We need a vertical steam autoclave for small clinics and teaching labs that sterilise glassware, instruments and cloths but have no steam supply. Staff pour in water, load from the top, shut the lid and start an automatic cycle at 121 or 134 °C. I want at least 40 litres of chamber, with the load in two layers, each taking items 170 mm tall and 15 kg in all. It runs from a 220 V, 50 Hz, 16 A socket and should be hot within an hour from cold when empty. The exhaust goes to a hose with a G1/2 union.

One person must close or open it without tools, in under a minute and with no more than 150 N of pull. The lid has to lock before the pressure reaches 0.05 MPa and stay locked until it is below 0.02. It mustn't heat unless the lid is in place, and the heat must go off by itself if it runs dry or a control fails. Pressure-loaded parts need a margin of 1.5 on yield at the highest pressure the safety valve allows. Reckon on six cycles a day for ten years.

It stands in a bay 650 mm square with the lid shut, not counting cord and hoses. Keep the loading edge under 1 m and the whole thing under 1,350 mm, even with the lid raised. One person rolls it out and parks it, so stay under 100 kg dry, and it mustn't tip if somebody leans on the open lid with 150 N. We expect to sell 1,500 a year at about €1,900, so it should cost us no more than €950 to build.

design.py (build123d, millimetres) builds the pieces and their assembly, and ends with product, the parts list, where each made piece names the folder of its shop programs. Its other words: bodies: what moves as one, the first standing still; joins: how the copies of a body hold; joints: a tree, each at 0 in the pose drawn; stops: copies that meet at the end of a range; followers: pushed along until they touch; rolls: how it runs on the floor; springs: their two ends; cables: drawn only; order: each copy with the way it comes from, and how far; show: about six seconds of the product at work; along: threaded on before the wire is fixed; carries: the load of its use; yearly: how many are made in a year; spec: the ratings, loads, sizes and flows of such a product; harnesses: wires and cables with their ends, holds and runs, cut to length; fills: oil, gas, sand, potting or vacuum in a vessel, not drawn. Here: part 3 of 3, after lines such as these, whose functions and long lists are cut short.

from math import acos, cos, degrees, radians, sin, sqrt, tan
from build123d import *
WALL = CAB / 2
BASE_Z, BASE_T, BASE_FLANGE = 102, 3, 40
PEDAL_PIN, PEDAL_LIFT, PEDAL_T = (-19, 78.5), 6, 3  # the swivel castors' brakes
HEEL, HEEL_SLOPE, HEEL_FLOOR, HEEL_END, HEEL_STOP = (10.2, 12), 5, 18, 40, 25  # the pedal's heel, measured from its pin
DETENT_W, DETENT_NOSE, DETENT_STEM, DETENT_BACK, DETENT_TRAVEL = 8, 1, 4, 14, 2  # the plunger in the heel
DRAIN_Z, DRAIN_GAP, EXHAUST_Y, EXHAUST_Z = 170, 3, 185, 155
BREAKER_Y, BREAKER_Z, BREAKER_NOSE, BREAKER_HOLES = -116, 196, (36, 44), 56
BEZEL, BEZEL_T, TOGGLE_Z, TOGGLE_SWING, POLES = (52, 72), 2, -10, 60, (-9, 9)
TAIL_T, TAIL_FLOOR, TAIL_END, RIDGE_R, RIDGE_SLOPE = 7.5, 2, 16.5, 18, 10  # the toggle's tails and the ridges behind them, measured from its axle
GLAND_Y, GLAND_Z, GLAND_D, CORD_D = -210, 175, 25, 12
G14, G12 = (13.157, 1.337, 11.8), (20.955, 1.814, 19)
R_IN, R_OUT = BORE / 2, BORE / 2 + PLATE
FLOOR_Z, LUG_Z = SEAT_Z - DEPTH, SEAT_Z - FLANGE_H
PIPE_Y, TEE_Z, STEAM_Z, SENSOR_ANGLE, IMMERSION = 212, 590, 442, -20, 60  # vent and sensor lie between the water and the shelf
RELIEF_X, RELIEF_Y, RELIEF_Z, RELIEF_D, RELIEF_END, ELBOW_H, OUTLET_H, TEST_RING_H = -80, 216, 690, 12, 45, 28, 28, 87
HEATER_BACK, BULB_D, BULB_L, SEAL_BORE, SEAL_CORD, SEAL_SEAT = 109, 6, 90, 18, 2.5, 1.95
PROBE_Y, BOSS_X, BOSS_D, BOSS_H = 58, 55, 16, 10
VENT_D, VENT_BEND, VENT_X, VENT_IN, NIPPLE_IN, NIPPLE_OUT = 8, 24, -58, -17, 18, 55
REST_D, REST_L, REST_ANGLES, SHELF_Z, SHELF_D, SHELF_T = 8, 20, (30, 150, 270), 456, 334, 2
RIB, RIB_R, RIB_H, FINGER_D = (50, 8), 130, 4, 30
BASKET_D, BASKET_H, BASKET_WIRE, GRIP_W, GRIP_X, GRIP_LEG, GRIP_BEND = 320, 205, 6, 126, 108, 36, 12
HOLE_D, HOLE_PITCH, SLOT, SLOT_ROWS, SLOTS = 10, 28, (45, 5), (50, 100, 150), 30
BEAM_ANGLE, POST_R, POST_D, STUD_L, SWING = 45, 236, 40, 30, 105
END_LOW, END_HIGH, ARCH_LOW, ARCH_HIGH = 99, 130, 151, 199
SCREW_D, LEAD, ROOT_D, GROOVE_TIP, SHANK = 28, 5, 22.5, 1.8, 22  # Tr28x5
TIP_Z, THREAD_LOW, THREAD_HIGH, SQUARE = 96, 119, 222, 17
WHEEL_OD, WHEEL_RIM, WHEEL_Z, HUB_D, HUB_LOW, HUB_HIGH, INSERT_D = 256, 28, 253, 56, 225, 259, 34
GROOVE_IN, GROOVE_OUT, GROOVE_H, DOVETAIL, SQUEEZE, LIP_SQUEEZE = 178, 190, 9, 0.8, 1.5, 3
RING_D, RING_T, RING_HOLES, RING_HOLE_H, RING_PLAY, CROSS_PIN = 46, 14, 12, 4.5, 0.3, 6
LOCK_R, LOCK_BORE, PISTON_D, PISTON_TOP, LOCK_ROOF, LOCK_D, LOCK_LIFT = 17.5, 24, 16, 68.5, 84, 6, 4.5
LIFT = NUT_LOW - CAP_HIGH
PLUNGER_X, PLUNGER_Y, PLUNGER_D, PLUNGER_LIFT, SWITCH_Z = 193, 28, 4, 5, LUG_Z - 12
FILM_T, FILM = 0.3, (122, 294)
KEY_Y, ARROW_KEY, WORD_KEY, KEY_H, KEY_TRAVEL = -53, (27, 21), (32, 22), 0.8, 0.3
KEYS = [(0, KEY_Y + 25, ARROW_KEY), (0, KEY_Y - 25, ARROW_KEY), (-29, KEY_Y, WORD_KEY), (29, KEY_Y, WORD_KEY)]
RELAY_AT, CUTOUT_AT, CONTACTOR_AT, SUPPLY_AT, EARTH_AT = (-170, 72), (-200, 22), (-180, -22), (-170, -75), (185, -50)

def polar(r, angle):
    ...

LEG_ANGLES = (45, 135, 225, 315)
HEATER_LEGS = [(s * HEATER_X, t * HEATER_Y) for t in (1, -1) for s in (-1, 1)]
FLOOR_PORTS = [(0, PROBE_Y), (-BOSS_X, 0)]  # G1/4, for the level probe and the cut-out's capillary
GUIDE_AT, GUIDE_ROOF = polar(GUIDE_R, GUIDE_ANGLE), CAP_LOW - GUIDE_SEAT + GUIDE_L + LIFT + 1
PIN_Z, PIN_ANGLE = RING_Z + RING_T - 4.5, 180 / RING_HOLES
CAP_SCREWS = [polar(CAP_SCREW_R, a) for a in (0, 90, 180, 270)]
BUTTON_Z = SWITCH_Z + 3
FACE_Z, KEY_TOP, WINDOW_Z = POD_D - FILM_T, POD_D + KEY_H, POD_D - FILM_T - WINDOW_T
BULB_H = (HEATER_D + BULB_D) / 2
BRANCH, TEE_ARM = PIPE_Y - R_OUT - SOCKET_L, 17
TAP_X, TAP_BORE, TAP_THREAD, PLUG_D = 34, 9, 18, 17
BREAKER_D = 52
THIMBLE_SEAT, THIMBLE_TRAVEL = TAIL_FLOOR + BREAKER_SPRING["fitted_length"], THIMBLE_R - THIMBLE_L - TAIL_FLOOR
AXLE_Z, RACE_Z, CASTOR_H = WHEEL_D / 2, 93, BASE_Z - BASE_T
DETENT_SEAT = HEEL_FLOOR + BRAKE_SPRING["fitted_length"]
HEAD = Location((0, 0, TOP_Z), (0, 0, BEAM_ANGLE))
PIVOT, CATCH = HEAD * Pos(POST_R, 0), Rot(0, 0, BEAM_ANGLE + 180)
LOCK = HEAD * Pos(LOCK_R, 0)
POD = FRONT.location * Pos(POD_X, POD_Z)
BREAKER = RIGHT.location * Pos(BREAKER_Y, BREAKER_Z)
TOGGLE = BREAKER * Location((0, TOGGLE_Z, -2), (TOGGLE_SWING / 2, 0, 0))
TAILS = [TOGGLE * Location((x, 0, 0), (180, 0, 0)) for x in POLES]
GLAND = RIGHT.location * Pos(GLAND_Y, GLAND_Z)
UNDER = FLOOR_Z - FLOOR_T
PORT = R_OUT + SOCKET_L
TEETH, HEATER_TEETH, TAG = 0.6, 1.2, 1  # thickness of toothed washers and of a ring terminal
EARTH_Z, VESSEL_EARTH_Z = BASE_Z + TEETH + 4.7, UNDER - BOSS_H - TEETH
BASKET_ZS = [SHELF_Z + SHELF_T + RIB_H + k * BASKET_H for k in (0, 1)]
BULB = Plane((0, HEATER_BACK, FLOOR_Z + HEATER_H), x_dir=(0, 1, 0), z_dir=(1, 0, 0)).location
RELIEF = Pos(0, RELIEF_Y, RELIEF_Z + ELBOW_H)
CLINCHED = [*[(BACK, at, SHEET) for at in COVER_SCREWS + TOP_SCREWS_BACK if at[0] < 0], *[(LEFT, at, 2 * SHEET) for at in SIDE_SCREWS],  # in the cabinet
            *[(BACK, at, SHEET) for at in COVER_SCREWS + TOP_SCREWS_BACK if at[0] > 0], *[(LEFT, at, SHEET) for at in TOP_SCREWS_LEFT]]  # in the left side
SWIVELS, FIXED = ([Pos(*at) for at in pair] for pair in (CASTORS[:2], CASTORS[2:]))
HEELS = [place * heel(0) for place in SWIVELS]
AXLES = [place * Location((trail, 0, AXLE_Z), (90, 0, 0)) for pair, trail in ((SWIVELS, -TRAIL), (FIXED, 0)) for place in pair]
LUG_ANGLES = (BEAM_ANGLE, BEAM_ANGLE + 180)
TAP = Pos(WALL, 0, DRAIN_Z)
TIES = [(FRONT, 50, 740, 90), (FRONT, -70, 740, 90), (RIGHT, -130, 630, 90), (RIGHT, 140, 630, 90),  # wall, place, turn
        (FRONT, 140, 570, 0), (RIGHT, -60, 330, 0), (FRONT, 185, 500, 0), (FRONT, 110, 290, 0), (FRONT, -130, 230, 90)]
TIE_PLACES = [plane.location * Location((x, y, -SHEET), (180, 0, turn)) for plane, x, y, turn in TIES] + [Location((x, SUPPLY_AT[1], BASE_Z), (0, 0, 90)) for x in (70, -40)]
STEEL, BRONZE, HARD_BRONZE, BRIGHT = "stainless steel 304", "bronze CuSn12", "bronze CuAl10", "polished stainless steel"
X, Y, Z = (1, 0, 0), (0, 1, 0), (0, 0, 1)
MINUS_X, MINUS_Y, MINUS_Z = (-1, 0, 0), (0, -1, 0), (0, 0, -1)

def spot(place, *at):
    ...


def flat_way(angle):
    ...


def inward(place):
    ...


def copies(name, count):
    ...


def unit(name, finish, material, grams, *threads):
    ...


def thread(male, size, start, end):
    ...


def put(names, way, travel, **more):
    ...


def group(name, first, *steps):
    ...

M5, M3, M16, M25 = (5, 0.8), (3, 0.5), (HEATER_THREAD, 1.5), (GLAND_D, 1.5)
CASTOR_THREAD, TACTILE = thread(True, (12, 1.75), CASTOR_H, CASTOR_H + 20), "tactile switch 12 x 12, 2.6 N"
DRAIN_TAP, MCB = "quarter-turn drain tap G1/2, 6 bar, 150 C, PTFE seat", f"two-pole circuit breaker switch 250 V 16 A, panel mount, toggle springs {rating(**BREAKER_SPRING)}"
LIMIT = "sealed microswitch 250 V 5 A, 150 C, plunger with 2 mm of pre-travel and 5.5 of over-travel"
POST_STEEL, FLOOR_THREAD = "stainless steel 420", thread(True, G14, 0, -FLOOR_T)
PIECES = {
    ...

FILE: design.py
    "Vent valve": unit("normally open steam solenoid valve 12 V 6 W, 180 C, G1/4 to 8 mm compression", "stainless steel", "stainless steel 316", 240, thread(True, G14, 0, -9)),
    "Safety valve": unit("spring safety relief valve G1/2, 0.24 MPa, with test ring and 12 mm compression outlet", "stainless steel", "stainless steel 316", 220, thread(True, G12, 0, -13)),
    "Drain tap": unit(DRAIN_TAP, "chrome", "stainless steel 304", 190, thread(True, G12, [0, 0, 0], [-TAP_THREAD, 0, 0])),
    "Tap knob": unit(DRAIN_TAP, "chrome", "stainless steel 304", 60), "Tap button": unit(DRAIN_TAP, "red plastic", "PP", 0.3),
    "Exhaust locknut": unit("locknut G1/2", BRIGHT, "stainless steel 316", 18, thread(False, G12, 0, 9)),
    "Insulation band": {**unit("stainless strap clamp 12 x 0.5", "stainless steel", "stainless steel 304", 55), "flexible": True},
    "Door pin": unit("headed pin ISO 2341 A 4 x 40", "stainless steel", "stainless steel 304", 4),
    "Door switch": unit(LIMIT, "black plastic", "PPS-GF40", 20), "Door switch button": unit(LIMIT, "stainless steel", "stainless steel 304", 1),
    "Breaker": unit(MCB, "white plastic", "PA6-GF30 V0", 190, *[thread(False, M3, [0, s * BREAKER_HOLES / 2, -1], [0, s * BREAKER_HOLES / 2, -9]) for s in (-1, 1)]),
    "Breaker toggle": unit(MCB, "black plastic", "PA6-GF30 V0", 5), "Breaker plunger": unit(MCB, "brass", "brass", 1.2),
    "Breaker spring": unit(MCB, "blackened steel", "spring steel", 0.3),
    "Cord gland": unit("cable gland M25 x 1.5 with strain relief", "white plastic", "PA6", 25, thread(True, M25, 0, -10)),
    "Gland locknut": unit("gland locknut M25 x 1.5", "white plastic", "PA6", 4, thread(False, M25, 0, 6)),
    "Relay": unit("solid-state relay 250 V 25 A on heat sink, finger-safe, 12 V input", "aluminium", "aluminium", 330),
    "Contactor": unit("two-pole contactor 250 V 25 A, finger-safe, coil 12 V 2 W", "light grey plastic", "PA6-GF30 V0", 140),
    "Power supply": unit("enclosed fused power supply 220 V to 12 V 15 W, with terminal cover", "aluminium", "aluminium", 130),
    "Display": unit("backlit segment LCD module 78 x 54, I2C, 5 V 0.2 W", "#2b2d2e plastic", "glass", 45),
    "Key switch": unit(TACTILE, "black plastic", "PA6", 1), "Key stem": unit(TACTILE, "yellow plastic", "acetal", 0.2),
    "Tie mount": unit("self-adhesive cable tie mount 20 x 20", "white plastic", "PA6", 1),
    "Toothed washer": unit("toothed lock washer DIN 6798 A M5", "stainless steel", "stainless steel A2", 0.3),
    "Catch shim": unit("shim ring DIN 988 20 x 28 x 1", "stainless steel", "stainless steel A2", 2.4),  # picked in steps of 0.1 to set the head over the beam
    "Edge trim": unit("edge grommet strip for 1 mm sheet", "black rubber", "TPE", 3),
    **{name: unit("edge seal with lip, for 1 mm sheet", "grey rubber", "silicone", grams) for name, grams in (("Flange seal", 17), ("Post seal", 2))},
    "Guide pin": unit("hardened dowel pin ISO 8734 8 x 60", "stainless steel", POST_STEEL, 23),
    "Sleeve pin": unit("hardened dowel pin ISO 8734 8 x 20", "stainless steel", POST_STEEL, 8),
    "Clinch nut": {"bought": "CLINCH M4", "material": POST_STEEL, "finish": "stainless steel"},  # the hardened kind for stainless sheet
    **{name: {"bought": size, "material": "stainless steel A2", "finish": "stainless steel"} for name, size in {
        **dict.fromkeys(("Cover screw", "Top screw", "Side screw", "Pod screw"), "ISO7045 M4x8"), "Unit screw": "ISO7045 M3x6", "Board screw": "TAPPING 3x8",
        "Castor nut": "ISO7040 M12", "Leg bolt": "ISO4017 M8x20", "Leg nut": "ISO7040 M8", "Heater nut": "ISO4035 M16x1.5", "Vessel earth screw": "ISO4017 M5x8", "Switch screw": "ISO7045 M3x20",
        "Cross pin": "ISO2338 6x40", "Set screw": "ISO4026 M6x10", "Lug screw": "ISO4026 M6x10", "Retainer screw": "ISO10642 M4x12", "Clamp screw": "ISO7045 M4x10",
        "Pivot washer": "ISO7089 M20", "Pivot nut": "DIN1587 M20", "Wheel washer": "ISO7089 M14", "Wheel nut": "DIN1587 M14",
        "Exhaust washer": "ISO7089 M20", "Bezel screw": "ISO7045 M3x8", "Earth stud": "ISO4017 M5x20", "Earth nut": "ISO4032 M5", "Earth locknut": "ISO7040 M5"}.items()},
}

CLINCH_NUTS, TIE_MOUNTS = copies("Clinch nut", len(CLINCHED)), copies("Tie mount", len(TIE_PLACES))
KEY_NAMES = ["up key", "down key", "set key", "reset key"]
BASKETS = [[f"Basket wall-{k}", f"Basket floor-{k}", f"Basket hoop-{k}", f"Basket handle-{2 * k - 1}", f"Basket handle-{2 * k}"] for k in (1, 2)]
WHEELS = [[f"{kind} wheel-{k}", f"{kind} tyre-{k}"] for kind in ("Swivel", "Fixed") for k in (1, 2)]
BODIES = {
    "frame": ["Base-1"],
    "beam": ["Beam-1", "Beam nut-1", "Set screw-1", "Pivot bush-1"],
    "wheel": ["Lead screw-1", "Lock ring-1", "Cross pin-1", "Wheel hub-1", "Handwheel-1", "Wheel washer-1", "Wheel nut-1"],
    "lid": ["Lid boss-1", "Lid rim-1", "Lid dome-1", "Lid pad-1", "Thrust disc-1", "Retainer-1", *copies("Retainer screw", 4), "Guide pin-1", "Gasket-1", "Lid cover-1",
            "Lock spring-1", "Lock diaphragm-1", "Lock clamp-1", *copies("Clamp screw", 3)],
    "lock": ["Lock pin-1"],
    "door pin": ["Door switch button-1", "Door pin-1"],  # the pin only lies on the sprung button
    "lower basket": BASKETS[0], "upper basket": BASKETS[1], "shelf": ["Shelf-1"],
    "tap": ["Tap knob-1", "Tap button-1"], "toggle": ["Breaker toggle-1", *copies("Breaker spring", 2)],
    **{name: [stem] for name, stem in zip(KEY_NAMES, copies("Key stem", 4))},
    **{f"fork {k}": [f"Swivel fork-{k}"] for k in (1, 2)}, **{f"brake {k}": [f"Brake pedal-{k}", f"Brake spring-{k}"] for k in (1, 2)},
    **{f"{kind.lower()} plunger {k}": [f"{kind} plunger-{k}"] for kind in ("Brake", "Breaker") for k in (1, 2)},
    **{f"castor {k + 1}": pair for k, pair in enumerate(WHEELS)},
}

JOINS = [
    *[[name, "Cabinet-1", "weld"] for name in ("Base-1", *copies("Pod bracket", 3))],  # spot welds
    *[[name, "Cabinet-1" if k < 7 else "Left side-1", "press"] for k, name in enumerate(CLINCH_NUTS)],
    *[[name, "Shell-1", "weld"] for name in ("Bottom-1", "Flange-1", *copies("Doubler", 2), *copies("Leg", 4), *copies("Small socket", 3), "Large socket-1", *copies("Shelf rest", 3))],  # TIG
    *[pair + ["weld"] for k in (1, 2) for pair in ([f"Lug-{k}", "Flange-1"], [f"Lug-{k}", f"Doubler-{k}"], [f"Doubler-{k}", "Flange-1"])],
    *[[name, "Floor plate-1", "weld"] for name in ("Bottom-1", "Weld boss-1", "Drain pipe-1")],
    ["Large socket-2", "Drain pipe-1", "weld"], ["Vent tube-1", "Exhaust nipple-1", "weld"],
    *[[name, "Lid dome-1", "weld"] for name in ("Lid rim-1", "Lid pad-1", "Lid boss-1")], ["Lid boss-1", "Lid pad-1", "weld"],
    *[[name, basket[0], "weld"] for basket in BASKETS for name in basket[1:]],
    ["Vent valve-1", "Vent tube-1", "crimp"], ["Safety valve-1", "Relief tube-1", "crimp"],  # the valves' compression nuts and olives
    *[[strap, held, "clamp"] for strap in copies("Bulb strap", 2) for held in ("Heater-1", "Cut-out bulb-1")],
    *[[band, "Insulation-1", "clamp"] for band in copies("Insulation band", 2)], *[["Insulation-1", leg, "rests"] for leg in copies("Leg", 4)],  # the bands squeeze it onto the shell
    ["Pivot bush-1", "Beam-1", "press"],  # with anaerobic retaining compound, as it carries the stop's torque
    ["Beam nut-1", "Beam-1", "press"], ["Sleeve pin-1", "Lug-1", "press"], ["Guide pin-1", "Lid boss-1", "press"],
    ["Cross pin-1", "Lead screw-1", "press"], ["Cross pin-1", "Lock ring-1", "press"], ["Handwheel-1", "Wheel hub-1", "overmould"],
    *[[seal, "Top-1", "snap"] for seal in ("Flange seal-1", *copies("Post seal", 2))],
    ["Gasket-1", "Lid rim-1", "snap"], ["Tap button-1", "Tap knob-1", "press"], ["Door pin-1", "Door switch button-1", "rests"],
    *[[name, "Control board-1", "solder"] for name in ("Display-1", *copies("Key switch", 4))],
    ["Window-1", "Pod-1", "glue"], ["Overlay-1", "Pod-1", "glue"], ["Overlay-1", "Window-1", "glue"],
    ["Lid cover-1", "Lid rim-1", "glue"], ["Guard ring-1", "Top-1", "glue"],  # with silicone adhesive
    *[[mount, "Cabinet-1" if k < len(TIES) else "Base-1", "glue"] for k, mount in enumerate(TIE_MOUNTS)],
]

TURNS = 360 * (LIFT + RING_PLAY) / LEAD
OPEN, UPPER_OUT, LOWER_OUT, SHELF_OUT = {"screw": TURNS, "swing": SWING}, 780, 770, 760
AXIS_AT, PLUNGER_AT = spot(HEAD, 0, 0, TIP_Z), spot(CATCH, PLUNGER_X, PLUNGER_Y, BUTTON_Z)


def joint(name, kind, on, moves, at, axis, span=None, **more):
    return {"name": name, "type": kind, "on": on, "moves": moves, "at": at, "axis": axis, **({"range": span} if span else {}), **more}


JOINTS = [
    joint("swing", "hinge", "frame", "beam", spot(PIVOT, 0, 0, END_LOW), Z, [0, SWING], after={"screw": TURNS}, holds_by="hand"),  # clamping lifts the beam through its end play
    joint("screw", "screw", "beam", "wheel", AXIS_AT, Z, [0, TURNS], pitch=LEAD),
    joint("lift", "slide", "beam", "lid", spot(HEAD, *GUIDE_AT, ARCH_LOW), Z, [0, LIFT]),  # the lid hangs on the screw, and the guide pin keeps it from turning
    joint("lock", "slide", "lid", "lock", spot(LOCK, 0, 0, PISTON_TOP), Z, [0, LOCK_LIFT], holds_by="load"),  # it enters the next hole of the ring and blocks the screw
    joint("door pin", "slide", "frame", "door pin", PLUNGER_AT, Z, [0, PLUNGER_LIFT]),
    joint("upper basket", "slide", "frame", "upper basket", [0, 0, BASKET_ZS[1]], Z, [0, UPPER_OUT], loose=True, after=OPEN),
    joint("lower basket", "slide", "frame", "lower basket", [0, 0, BASKET_ZS[0]], Z, [0, LOWER_OUT], loose=True, after={**OPEN, "upper basket": UPPER_OUT}),
    joint("shelf", "slide", "frame", "shelf", [0, 0, SHELF_Z], Z, [0, SHELF_OUT], loose=True, after={**OPEN, "upper basket": UPPER_OUT, "lower basket": LOWER_OUT}),
    joint("tap", "hinge", "frame", "tap", spot(TAP, TAP_X, 0, 0), Z, [0, 90], holds_by=["Tap knob-1", "Drain tap-1"]),
    joint("power", "hinge", "frame", "toggle", spot(TOGGLE, 0, 0, 0), MINUS_Y, [0, TOGGLE_SWING], holds_by=["Breaker plunger-1", "Breaker-1"]),
    *[joint(f"breaker plunger {k}", "slide", "toggle", f"breaker plunger {k}", spot(place, 0, 0, TAIL_END), inward(place), [0, THIMBLE_TRAVEL]) for k, place in enumerate(TAILS, 1)],
    *[joint(name, "slide", "frame", name, spot(POD, x, y, KEY_TOP), Y, [0, KEY_TRAVEL]) for name, (x, y, _) in zip(KEY_NAMES, KEYS)],
    *[joint(f"fork {k}", "hinge", "frame", f"fork {k}", spot(place, 0, 0, RACE_Z), Z, after={f"brake {k}": PEDAL_LIFT}) for k, place in enumerate(SWIVELS, 1)],
    *[joint(f"brake {k}", "hinge", f"fork {k}", f"brake {k}", spot(place, PEDAL_PIN[0], 0, PEDAL_PIN[1]), Y, [0, PEDAL_LIFT], holds_by=[f"Brake plunger-{k}", f"Swivel fork-{k}"])
      for k, place in enumerate(SWIVELS, 1)],
    *[joint(f"brake plunger {k}", "slide", f"brake {k}", f"brake plunger {k}", spot(place, 0, 0, DETENT_SEAT), inward(place), [0, DETENT_TRAVEL]) for k, place in enumerate(HEELS, 1)],
    *[joint(f"castor {k}", "hinge", f"fork {k}", f"castor {k}", spot(place, 0, 0, 0), Y, after={f"brake {k}": PEDAL_LIFT}, holds_by=[f"Brake pedal-{k}", f"Swivel tyre-{k}"])
      for k, place in enumerate(AXLES[:2], 1)],
    *[joint(f"castor {k}", "hinge", "frame", f"castor {k}", spot(place, 0, 0, 0), Y) for k, place in enumerate(AXLES[2:], 3)],
]

ORDER = [
    group("cabinet", "Cabinet-1", put(CLINCH_NUTS[:4], MINUS_Y, 10), put(CLINCH_NUTS[4:7], X, 10), put(copies("Pod bracket", 3), MINUS_Y, 10)),
    group("side", "Left side-1", put(CLINCH_NUTS[7:11], MINUS_Y, 10), put(CLINCH_NUTS[11:], X, 10)),
    group("top", "Top-1", {"put": ["Flange seal-1", *copies("Post seal", 2)], "in_place": "wound"},  # strips that are pushed on along the edge
          put("Guard ring-1", Z, 40)),
    group("vessel", "Shell-1",
          *[put(rest, flat_way(a), 30) for rest, a in zip(copies("Shelf rest", 3), REST_ANGLES)],
          put("Bottom-1", MINUS_Z, 30), put("Floor plate-1", MINUS_Z, 30), put("Flange-1", Z, 30),
          *[put(f"{name}-{k + 1}", flat_way(a), 40) for name in ("Doubler", "Lug") for k, a in enumerate(LUG_ANGLES)],
          *[put(leg, flat_way(a), 40) for leg, a in zip(copies("Leg", 4), LEG_ANGLES)],
          put(["Small socket-1", "Small socket-3", "Large socket-1"], Y, 30), put("Small socket-2", flat_way(SENSOR_ANGLE), 30),
          put("Weld boss-1", MINUS_Z, 250), put("Drain pipe-1", MINUS_Z, 250), put("Large socket-2", X, 30),
          put("Catch shim-1", Z, 40), put("Catch post-1", Z, 70), put("Sleeve pin-1", Z, 40), put("Pivot post-1", Z, 70), put("Pivot sleeve-1", Z, 170),
          *[put(f"Lug screw-{k + 1}", flat_way(a - 90), 20) for k, a in enumerate(LUG_ANGLES)],
          put(copies("Heater seal", 4), Z, 600), put(copies("Heater", 2), Z, 600), put(copies("Heater washer", 4), MINUS_Z, 250), put(copies("Heater nut", 4), MINUS_Z, 250),
          put("Cut-out bulb-1", Z, 600), {"put": copies("Bulb strap", 2), "in_place": "tied"},
          put(["Level probe-1", "Capillary gland-1"], MINUS_Z, 300), put("Toothed washer-2", MINUS_Z, 20), put("Vessel earth screw-1", MINUS_Z, 20),
          put("Temperature sensor-1", flat_way(SENSOR_ANGLE), 100), put("Door pin-1", MINUS_Z, 60),
          put(["Door switch-1", "Door switch button-1"], flat_way(BEAM_ANGLE - 90), 100), put(copies("Switch screw", 2), flat_way(BEAM_ANGLE - 90), 100),
          {"put": ["Insulation-1"], "in_place": "wound"}, {"put": copies("Insulation band", 2), "in_place": "wound"}),
    group("board", "Control board-1", put("Display-1", MINUS_Y, 20),
          *[put([f"Key switch-{k}", f"Key stem-{k}"], MINUS_Y, 20) for k in range(1, 5)]),
    group("pod", "Pod-1", put("Window-1", MINUS_Y, 10), put("Overlay-1", MINUS_Y, 10), put("@board", Y, 60), put(copies("Board screw", 6), Y, 60)),
    group("vent line", "Vent tube-1", put("Exhaust nipple-1", X, 30)),
    group("lock", "Lock pin-1", put("Lock spring-1", Z, 40)),
    group("lid", "Lid dome-1", put("Lid rim-1", MINUS_Z, 30), put("Lid pad-1", Z, 30), put("Lid boss-1", Z, 60), put("@lock", MINUS_Z, 90),
          put("Lock diaphragm-1", MINUS_Z, 50), put("Lock clamp-1", MINUS_Z, 50), put(copies("Clamp screw", 3), MINUS_Z, 50),
          put("Thrust disc-1", Z, 30), put("Guide pin-1", Z, 30), put("Gasket-1", MINUS_Z, 30), put("Lid cover-1", Z, 80)),
    group("spindle", "Lead screw-1", put("Retainer-1", MINUS_Z, 30), put("Lock ring-1", MINUS_Z, 30), put("Cross pin-1", flat_way(BEAM_ANGLE + PIN_ANGLE), 60)),
    group("handwheel", "Wheel hub-1", put("Handwheel-1", Z, 50)),
    group("head", "Beam-1", put("Beam nut-1", MINUS_Z, 110), put("Set screw-1", flat_way(BEAM_ANGLE + 90), 30), put("Pivot bush-1", MINUS_Z, 50),
          put("@spindle", MINUS_Z, 190, lead=LEAD, at=AXIS_AT), put("@lid", MINUS_Z, 70),
          *[{"put": [screw], "path": [[0, 0, 15], spot(Rot(0, 0, BEAM_ANGLE), 2 * x, 2 * y, 0)]} for screw, (x, y) in zip(copies("Retainer screw", 4), CAP_SCREWS)],  # under the beam, by an angled key
          put("@handwheel", Z, 60), put("Wheel washer-1", Z, 30), put("Wheel nut-1", Z, 30)),
    *[group(name, basket[0], put(basket[1], MINUS_Z, 20), put(basket[3:], Z, 30), put(basket[2], Z, 20)) for name, basket in zip(("lower basket", "upper basket"), BASKETS)],
    {"put": ["Base-1"]}, put("@cabinet", Z, 60),
    *[put([f"Swivel stem-{k + 1}", f"Swivel fork-{k + 1}", f"Brake pedal-{k + 1}", f"Brake plunger-{k + 1}", f"Brake spring-{k + 1}", *WHEELS[k]], MINUS_Z, 70) for k in range(2)],
    *[put([f"Fixed fork-{k + 1}", *WHEELS[k + 2]], MINUS_Z, 70) for k in range(2)], put(copies("Castor nut", 4), Z, 800),
    put(["Relay-1", "Thermal cut-out-1", "Contactor-1", "Power supply-1", *TIE_MOUNTS[len(TIES):]], Z, 800), put(copies("Unit screw", 8), Z, 800),
    put("Earth stud-1", MINUS_Z, 120), put("Toothed washer-1", Z, 800), put("Earth nut-1", Z, 800),
    {"put": ["Breaker-1", *BODIES["toggle"], *copies("Breaker plunger", 2)], "path": [[-30, 0, 0], [0, 0, 750]]}, put("Bezel-1", X, 30), put(copies("Bezel screw", 2), X, 30),
    put("Cord gland-1", X, 30), {"put": ["Gland locknut-1"], "path": [[-90, 0, 0], [0, 0, 750]]},
    {"put": ["Edge trim-1"], "in_place": "wound"},  # a strip that is pushed on along the edge
    *[{"put": [mount], "path": [list(plane.z_dir * -20), [0, 0, 600]]} for mount, (plane, *_) in zip(TIE_MOUNTS, TIES)],
    put("@vessel", Z, 800), put(copies("Leg bolt", 4), MINUS_Z, 120),
    *[{"put": [f"Leg nut-{k + 1}"], "path": [[0, 0, 45], spot(Rot(0, 0, a), 0, -70, 0), [0, 0, 800]]} for k, a in enumerate(LEG_ANGLES)],
    put(["Drain tap-1", "Tap knob-1", "Tap button-1"], X, 30),
    put("Tee fitting-1", Y, 90), {"put": ["Pressure switch-1"], "path": [[15, 0, 0], [0, 80, 0]]}, put("Pressure gauge-1", Y, 90),
    {"put": ["Vent valve-1"], "path": [[0, 10, 0], [0, 80, 0]], "lead": G14[1], "at": [0, PORT, STEAM_Z]},
    {"put": ["Elbow-1"], "path": [[0, 14, 0], [0, 80, 0]], "lead": G12[1], "at": [0, PORT, RELIEF_Z]},
    {"put": ["Safety valve-1"], "path": [[0, 0, 14], [0, 80, 0]], "lead": G12[1], "at": spot(RELIEF, 0, 0, 0)},
    {"put": ["@vent line"], "path": [[-85, 0, 0], [0, 100, 0]]}, put("Exhaust washer-1", X, 70), put("Exhaust locknut-1", X, 70),
    {"put": ["Relief tube-1"], "path": [[-12, 0, 0], [0, 0, 70], [0, 100, 0]]},
    {"put": ["Earth locknut-1"], "path": [[0, 0, 20], [-60, 0, 0], [0, 120, 0], [-60, 0, 0], [0, 250, 0]]},
    put("@pod", MINUS_Y, 45), put(copies("Pod screw", 2), MINUS_X, 20), put("Pod screw-3", MINUS_Z, 20),
    put("@side", MINUS_X, 40), put(copies("Side screw", 5), MINUS_X, 20),
    put("@top", Z, 200), put(copies("Top screw", 2), Y, 20), put(["Top screw-3", "Top screw-4"], MINUS_X, 20),
    put("Shelf-1", Z, 600), put("@lower basket", Z, 600), put("@upper basket", Z, 400),
    put("@head", Z, 150, turn={"at": spot(PIVOT, 0, 0, END_LOW), "axis": Z, "angle": 60}),  # with the lid screwed up
    put("Pivot washer-1", Z, 40), put("Pivot nut-1", Z, 40),
    put("Back cover-1", Y, 70), put(copies("Cover screw", 6), Y, 20),
]


def end(on, by, at, out, **more):
    return {"on": on, "by": by, "at": list(at), "out": list(out), **more}


def plug(ref, colour):
    return {"board": "Control board-1", "ref": ref, "keyed": f"{colour} housing"}


def tied(*via):
    return {"via": list(via), "cover": "ties"}


def tie(k):
    place = TIE_PLACES[k - 1]
    return {"tie": f"Tie mount-{k}", "at": spot(place, 0, 0, 7.5), "along": [round(v, 5) for v in Plane(place).x_dir.cross(Plane(place).z_dir)]}


def breakout(at, along):
    return {"at": at, "along": along}


def breaker_end(z):
    return end("Breaker-1", "ferrule", spot(BREAKER, 0, z, -BREAKER_D), MINUS_X, row=Y, pitch=18)


def tab(on, x, y, z):
    return end(on, "spade 6.3", (x, y, z), MINUS_Z)


def terminals(on, at, x, z, pitch):
    return end(on, "ferrule", (at[0] + x, at[1], BASE_Z + z), Z, row=Y, pitch=pitch)


TAB_Z, SIGNAL, HEAVY = FLOOR_Z - 38, "AWG24 silicone", "2.5 mm2 silicone"
EARLY, LATE = TIE_MOUNTS[len(TIES) - 1], "Relief tube-1"  # before the vessel goes in, and after
HARNESSES = [
    {"name": "Cord", "after": EARLY,
     "ends": {"mains": {"by": "open", "at": [WALL + 125, GLAND_Y, GLAND_Z - 30], "out": [-0.9, 0, 0.44]},  # it goes on to a 16 A supply
              "jacket": {"by": "strip", "at": [WALL - 35, GLAND_Y, GLAND_Z], "along": MINUS_X}, "breaker": breaker_end(-20),
              "earth": end("Earth stud-1", "ring M5", (*EARTH_AT, EARTH_Z), MINUS_Y)},
     "holds": {"gland": {"by": "Cord gland-1", "at": spot(GLAND, 0, 0, 20), "along": MINUS_X}},
     "runs": [["mains", 114, "gland", 55, "jacket"], ["jacket", 125, "breaker"], ["jacket", 230, [150, -150, 150], "earth"]],
     "cables": [{"kind": "3x2.5 black rubber mains cable", "d": CORD_D, "from": "mains", "to": "jacket",
                 "cores": [["L in", "1", "1", "brown", 14], ["N in", "2", "2", "blue", 14], ["PE", "3", "3", "green-yellow", 0]]}],
     "wires": [["L in", "jacket.1", "breaker.1", "2.5 mm2 brown", 14], ["N in", "jacket.2", "breaker.2", "2.5 mm2 blue", 14], ["PE", "jacket.3", "earth.1", "2.5 mm2 green-yellow"]]},
    {"name": "Feed", "after": EARLY,
     "ends": {"breaker": breaker_end(20), "contactor": terminals("Contactor-1", CONTACTOR_AT, 16, 48, 16), "supply": terminals("Power supply-1", SUPPLY_AT, 30, 30, 9),
              "stud": end("Earth stud-1", "ring M5", (*EARTH_AT, EARTH_Z + TAG), MINUS_X)},
     "holds": {"right": tie(10), "left": tie(11), "a": breakout([115, -75, 118], MINUS_X), "b": breakout([-95, -60, 150], [-0.6, 0, 0.8])},
     "runs": [["breaker", 145, "a"], ["stud", 68, "a"], ["a", 48, "right", 115, "left", 75, "b"], ["b", 95, "contactor"], ["b", 57, "supply"]],
     "wires": [*[[net, f"breaker.{pin}", f"{to}.{pin}", f"2.5 mm2 {colour}", amps] for net, pin, colour in (("L", 1, "brown"), ("N", 2, "blue")) for to, amps in (("contactor", 13.6), ("supply", 0.1))],
               ["PE", "stud.1", "supply.3", "2.5 mm2 green-yellow"]]},
    {"name": "Earth", "after": LATE,
     "ends": {"stud": end("Earth stud-1", "ring M5", (*EARTH_AT, EARTH_Z + 2 * TAG), Y),
              "vessel": end("Vessel earth screw-1", "ring M5", (BOSS_X, 0, VESSEL_EARTH_Z), X, row=MINUS_Z)},
     "runs": [["stud", 270, [160, -25, 140], [130, -30, 230], "vessel"]], "wires": [["PE", "stud.1", "vessel.1", f"{HEAVY} green-yellow"]]},
    {"name": "Heating", "after": LATE,  # the contactor breaks both poles, whatever the solid-state relay does
     "ends": {"contactor": terminals("Contactor-1", CONTACTOR_AT, -16, 48, 16), "relay": terminals("Relay-1", RELAY_AT, 21, 65, 25),
              "cutout": end("Thermal cut-out-1", "spade 6.3", (CUTOUT_AT[0] + 8, CUTOUT_AT[1], BASE_Z + 42), Z, row=Y, pitch=16),
              **{name: tab(f"Heater-{name[1]}", *at, TAB_Z) for name, at in zip(("h1a", "h1b", "h2a", "h2b"), HEATER_LEGS)}},
     "holds": {"a": breakout([-175, -10, 235], Y), "b": breakout([-140, 50, 240], X)},
     "runs": [["contactor", 90, "a"], ["cutout", 95, "a"], ["a", 75, "b"], ["relay", 80, "b"], ["b", 140, "h1a"], ["h1a", 145, [-28, 0, 247], "h2a"],
              ["a", 275, [-20, -65, 225], "h2b"], ["h2b", 135, [36, 0, 252], "h1b"]],
     "wires": [["L on", "contactor.1", "cutout.1", f"{HEAVY} brown", 13.6], ["L safe", "cutout.2", "relay.1", f"{HEAVY} brown", 13.6],
               ["L switched", "relay.2", "h1a.1", f"{HEAVY} black", 13.6], ["L switched", "h1a.1", "h2a.1", f"{HEAVY} black", 6.8],
               ["N on", "contactor.2", "h2b.1", f"{HEAVY} blue", 13.6], ["N on", "h2b.1", "h1b.1", f"{HEAVY} blue", 6.8]]},
    {"name": "Low voltage", "after": EARLY,
     "ends": {"board": plug("J1", "red"), "supply": terminals("Power supply-1", SUPPLY_AT, -30, 30, 8), "relay": terminals("Relay-1", RELAY_AT, -21, 65, 20),
              "coil": end("Contactor-1", "ferrule", (CONTACTOR_AT[0] - 26, CONTACTOR_AT[1], BASE_Z + 20), MINUS_X, row=Y, pitch=12)},
     "holds": {"upper": tie(7), "lower": tie(8), "left": tie(9), "a": breakout([-225, -90, 185], Y)},
     "runs": [tied("board", 225, "upper", 235, [148, -218, 395], "lower", 285, "left", 210, "a"),
              *[{"via": via, "cover": "grey sleeve"} for via in (["a", 60, "supply"], ["a", 110, "coil"], ["a", 195, [-228, 20, 195], "relay"])]],  # a second insulation beside the mains wires
     "wires": [["+12V", "supply.1", "board.1", "AWG22 red", 0.9], ["GND", "supply.2", "board.2", "AWG22 black", 0.9],
               ["SAFE", "board.3", "coil.1", "AWG22 orange", 0.2], ["SAFE", "coil.1", "relay.1", "AWG22 orange", 0.02],
               ["HEAT", "board.4", "relay.2", "AWG22 grey", 0.02], ["COIL", "board.5", "coil.2", "AWG22 violet", 0.17]]},
    {"name": "Steam", "after": LATE,
     "ends": {"board": plug("J2", "yellow"), "valve": end("Vent valve-1", "lead", (14, PIPE_Y, STEAM_Z + 35), X, row=Z, pitch=4),
              "switch": end("Pressure switch-1", "spade 6.3", (TEE_ARM + 40, PIPE_Y, TEE_Z), X, row=Y, pitch=10)},
     "holds": {"front": tie(3), "rear": tie(4)},
     "runs": [tied("board", 205, "front", 280, "rear"), ["rear", 215, "switch"], ["rear", 330, [130, 215, 510], "valve"]],
     "wires": [["+12V", "board.1", "valve.1", "AWG22 silicone red", 0.5], ["VENT", "board.2", "valve.2", "AWG22 silicone white", 0.5],
               ["DOOR", "board.3", "switch.1", "AWG22 silicone yellow", 0.2], ["SAFE", "board.4", "switch.2", "AWG22 silicone orange", 0.2]]},
    {"name": "Door", "after": LATE,
     "ends": {"board": plug("J3", "white"), "switch": end("Door switch-1", "lead", spot(CATCH, PLUNGER_X + 20, PLUNGER_Y, SWITCH_Z - 20), MINUS_Z, row=flat_way(BEAM_ANGLE), pitch=4)},
     "holds": {"right": tie(1), "left": tie(2)}, "runs": [["board", 160, "right", 125, "left", 155, "switch"]],
     "wires": [["+12V", "board.1", "switch.1", f"{SIGNAL} red", 0.2], ["DOOR", "board.2", "switch.2", f"{SIGNAL} yellow", 0.2]]},
    {"name": "Sensors", "after": LATE,
     "ends": {"board": plug("J4", "blue"), "sensor": end("Temperature sensor-1", "lead", (*polar(PORT + 20, SENSOR_ANGLE), STEAM_Z), flat_way(SENSOR_ANGLE), row=Z, pitch=2),
              "probe": end("Level probe-1", "lead", (0, PROBE_Y, UNDER - 20), MINUS_Z, row=X, pitch=2)},
     "holds": {"upper": tie(5), "lower": tie(6)},
     "runs": [tied("board", 145, "upper"), ["upper", 325, [215, -140, 450], "lower"], ["upper", 270, [215, -150, 490], "sensor"],
              {"via": ["lower", 420, [180, 50, 250], [50, 115, 250], "probe"], "cover": "grey sleeve"}],
     "wires": [["TEMP", "board.1", "sensor.1", f"{SIGNAL} white"], ["GND", "board.2", "sensor.2", f"{SIGNAL} black"],
               ["LEVEL", "board.3", "probe.1", f"{SIGNAL} violet"], ["GND", "board.4", "probe.2", f"{SIGNAL} black"]]},
]
CAPILLARY = [[(spot(BULB, 0, BULB_H, -BULB_L / 2), MINUS_X), ((-75, 60, FLOOR_Z + 55), MINUS_Y), ((*FLOOR_PORTS[1], FLOOR_Z), MINUS_Z)],  # the cut-out's, from bulb to gland to switch
             [((*FLOOR_PORTS[1], UNDER - 16), MINUS_Z), ((CUTOUT_AT[0] + 19, CUTOUT_AT[1], BASE_Z + 18), MINUS_X)]]


def act(name, joint_name, start, stop, grip, at, by, curve, source="worked"):
    return {"act": name, "joint": joint_name, "from": start, "to": stop, "grip": grip, "at": at, "hold": "Cabinet-1", "by": by, "curve": curve, "source": source}


ON_RIM, ON_BEAM = spot(HEAD, -(WHEEL_OD - WHEEL_RIM) / 2, 0, WHEEL_Z + WHEEL_RIM / 2), spot(HEAD, -180, 0, END_HIGH)
SEALING = [["Lead screw-1", "Beam nut-1"], ["Lead screw-1", "Thrust disc-1"], "back pressure of the squeezed gasket"]
PIVOTING = [["Pivot bush-1", "Pivot post-1"], ["Pivot bush-1", "Pivot sleeve-1"]]
SEATED, TOUCHING = (360 * deep / LEAD for deep in (SQUEEZE, LIP_SQUEEZE))
ON_GRIP = [[GRIP_X, 0, z + BASKET_H - 2 * BASKET_WIRE] for z in BASKET_ZS]
ACTS = [
    act("lock castor", "brake 1", PEDAL_LIFT, 0, "Brake pedal-1", spot(SWIVELS[0], -88, 0, 45),
        ["Brake spring-1", ["Brake plunger-1", "Swivel fork-1"], ["Brake pedal-1", "Swivel tyre-1"]], [[PEDAL_LIFT, 49], [4.5, 66], [3, 3], [1.5, -47], [0, -1]]),
    act("raise lid", "screw", 0, TURNS, "Handwheel-1", ON_RIM, SEALING, [[0, 9000], [SEATED / 2, 4000], [SEATED, 600], [TOUCHING, 400], [TURNS, 400]]),
    act("swing lid open", "swing", 0, SWING, "Beam-1", ON_BEAM, PIVOTING, [[0, 11], [5, 9], [SWING, 9]]),
    act("lift upper basket", "upper basket", 0, UPPER_OUT, "Basket handle-3", ON_GRIP[1], [], [[0, 24], [UPPER_OUT, 24]]),
    act("lift lower basket", "lower basket", 0, LOWER_OUT, "Basket handle-1", ON_GRIP[0], [], [[0, 24], [LOWER_OUT, 24]]),
    act("lift shelf", "shelf", 0, SHELF_OUT, "Shelf-1", [HOLE_PITCH - FINGER_D / 2, 0, SHELF_Z + SHELF_T / 2], [], [[0, 13], [SHELF_OUT, 13]]),
    act("switch on", "power", 0, TOGGLE_SWING, "Breaker toggle-1", spot(TOGGLE, 0, 0, 15),
        [*copies("Breaker spring", 2), *[[name, "Breaker-1"] for name in copies("Breaker plunger", 2)]], [[0, 16], [15, 12], [28, 6], [32, -2], [45, -6], [TOGGLE_SWING, -8]]),
    act("swing lid shut", "swing", SWING, 0, "Beam-1", ON_BEAM, PIVOTING, [[SWING, 11], [SWING - 5, 9], [0, 9]]),
    act("clamp lid", "screw", TURNS, 0, "Handwheel-1", ON_RIM, SEALING, [[TURNS, 150], [TOUCHING, 150], [SEATED, 900], [SEATED / 2, 6000], [0, 13000]]),
    act("key press", "set key", 0, KEY_TRAVEL, "Key stem-3", spot(POD, *KEYS[2][:2], KEY_TOP - FILM_T), ["snap dome of the bought switch, pressed through the overlay"], [[0, 0.5], [0.18, 2.6], [0.25, 1.3], [KEY_TRAVEL, 3]], "the switch's rating"),
    act("open drain", "tap", 0, 90, "Tap knob-1", spot(TAP, TAP_X + 13, 0, 40), ["seat friction of the bought tap"], [[0, 600], [10, 400], [90, 400]], "guessed"),
]
BAR = 2.2
SPEC = {
    "size": [None, None, 1160], "grams": 90000, "volts": 220, "watts": 3000, "bar": BAR, "range_c": [5, 134], "hot": {"Heater-1": 150, "Heater-2": 150},
    "wetted": ["Shell-1", "Bottom-1", "Floor plate-1", "Flange-1", "Lid dome-1", "Lid rim-1", "Lid boss-1", "Gasket-1", "Lock diaphragm-1", "Lock clamp-1",
               "Drain pipe-1", "Vent tube-1", "Exhaust nipple-1", "Relief tube-1", *copies("Heater", 2), *copies("Heater seal", 4), "Cut-out bulb-1", "Shelf-1", *BASKETS[0], *BASKETS[1]],
    "meets": ["water", "autoclave"],
    "mates": [["Exhaust nipple-1", "G1/2"]],
    "loads": [{"in": "Shell-1", "bar": BAR}, {"in": "Lid dome-1", "bar": BAR}, {"joint": "screw", "newton_metres": 20}],
    "flows": [{"of": "steam", "bar": BAR, "in": [0, R_OUT, STEAM_Z], "out": [WALL + NIPPLE_OUT - 5, EXHAUST_Y, EXHAUST_Z], "bore": 3},
              {"of": "water", "bar": BAR, "in": [0, 0, FLOOR_Z - 10], "out": spot(TAP, TAP_X + 20, 0, -15.5), "open": {"tap": 90}, "shut": {"tap": 0}, "bore": 8}],
    "acts": ACTS,
}

product = {
    "name": "Vertical steam autoclave, 50 L",
    "yearly": 1500,
    "pieces": PIECES,
    "bodies": BODIES,
    "joins": JOINS,
    "joints": JOINTS,
    "stops": [{"joint": "swing", "at": 0, "between": ["Beam-1", "Catch post-1"]}, {"joint": "swing", "at": SWING, "between": ["Pivot bush-1", "Pivot sleeve-1"]},
              {"joint": "screw", "at": 0, "between": ["Lead screw-1", "Thrust disc-1"]}, {"joint": "screw", "at": TURNS, "between": ["Lock ring-1", "Retainer-1"]},
              {"joint": "lift", "at": 0, "between": ["Gasket-1", "Flange-1"]},  # the hand's torque ends the travel, not a hard stop
              {"joint": "lift", "at": LIFT, "between": ["Retainer-1", "Beam nut-1"]},
              {"joint": "lock", "at": 0, "between": ["Lock pin-1", "Lock diaphragm-1"]}, {"joint": "lock", "at": LOCK_LIFT, "between": ["Lock pin-1", "Lid boss-1"]},
              *[{"joint": "power", "at": at, "between": ["Breaker toggle-1", "Breaker-1"]} for at in (0, TOGGLE_SWING)],
              *[{"joint": f"brake {k}", "at": at, "between": [f"Brake pedal-{k}", f"Swivel fork-{k}"]} for k in (1, 2) for at in (0, PEDAL_LIFT)]],
    "followers": [{"joint": "lift", "between": ["Retainer-1", "Lock ring-1"], "toward": -1}, {"joint": "door pin", "between": ["Door pin-1", "Lid rim-1"], "toward": 1},
                  *[{"joint": f"breaker plunger {k}", "between": [f"Breaker plunger-{k}", "Breaker-1"], "toward": -1} for k in (1, 2)],
                  *[{"joint": f"brake plunger {k}", "between": [f"Brake plunger-{k}", f"Swivel fork-{k}"], "toward": -1} for k in (1, 2)]],
    "springs": [{"copy": "Lock spring-1", "from": ["lock", spot(LOCK, 0, 0, PISTON_TOP)], "to": ["lid", spot(LOCK, 0, 0, LOCK_ROOF)]},
                *[{"copy": f"Breaker spring-{k}", "from": ["toggle", spot(place, 0, 0, TAIL_FLOOR)], "to": [f"breaker plunger {k}", spot(place, 0, 0, THIMBLE_SEAT)]} for k, place in enumerate(TAILS, 1)],
                *[{"copy": f"Brake spring-{k}", "from": [f"brake {k}", spot(place, 0, 0, HEEL_FLOOR)], "to": [f"brake plunger {k}", spot(place, 0, 0, DETENT_SEAT)]} for k, place in enumerate(HEELS, 1)]],
    "cables": [{"d": 1.5, "finish": "stainless steel", "through": [["frame", *point] for point in way]} for way in CAPILLARY],
    "rolls": {"along": X, "wheels": [[f"castor {k + 1}", tyre] for k, (_, tyre) in enumerate(WHEELS)]},
    "carries": [{"on": ["Basket floor-1", "Basket floor-2"], "newtons": 200}],
    "fills": [{"in": "Bottom-1", "of": "water", "litres": 5}],
    "spec": SPEC,
    "order": ORDER,
    "harnesses": HARNESSES,
    "show": [{"move": {"screw": TURNS}, "seconds": 1.5}, {"move": {"swing": SWING}, "seconds": 1},
             {"move": {"upper basket": 260}, "seconds": 0.7}, {"move": {"upper basket": 0}, "seconds": 0.7}, {"move": {"swing": 0}, "seconds": 1},
             {"move": {"screw": 0}, "seconds": 1.5}, {"move": {"power": TOGGLE_SWING}, "seconds": 0.3}, {"light": True, "seconds": 0.3},
             {"move": {"lock": LOCK_LIFT}, "seconds": 0.3}],
}
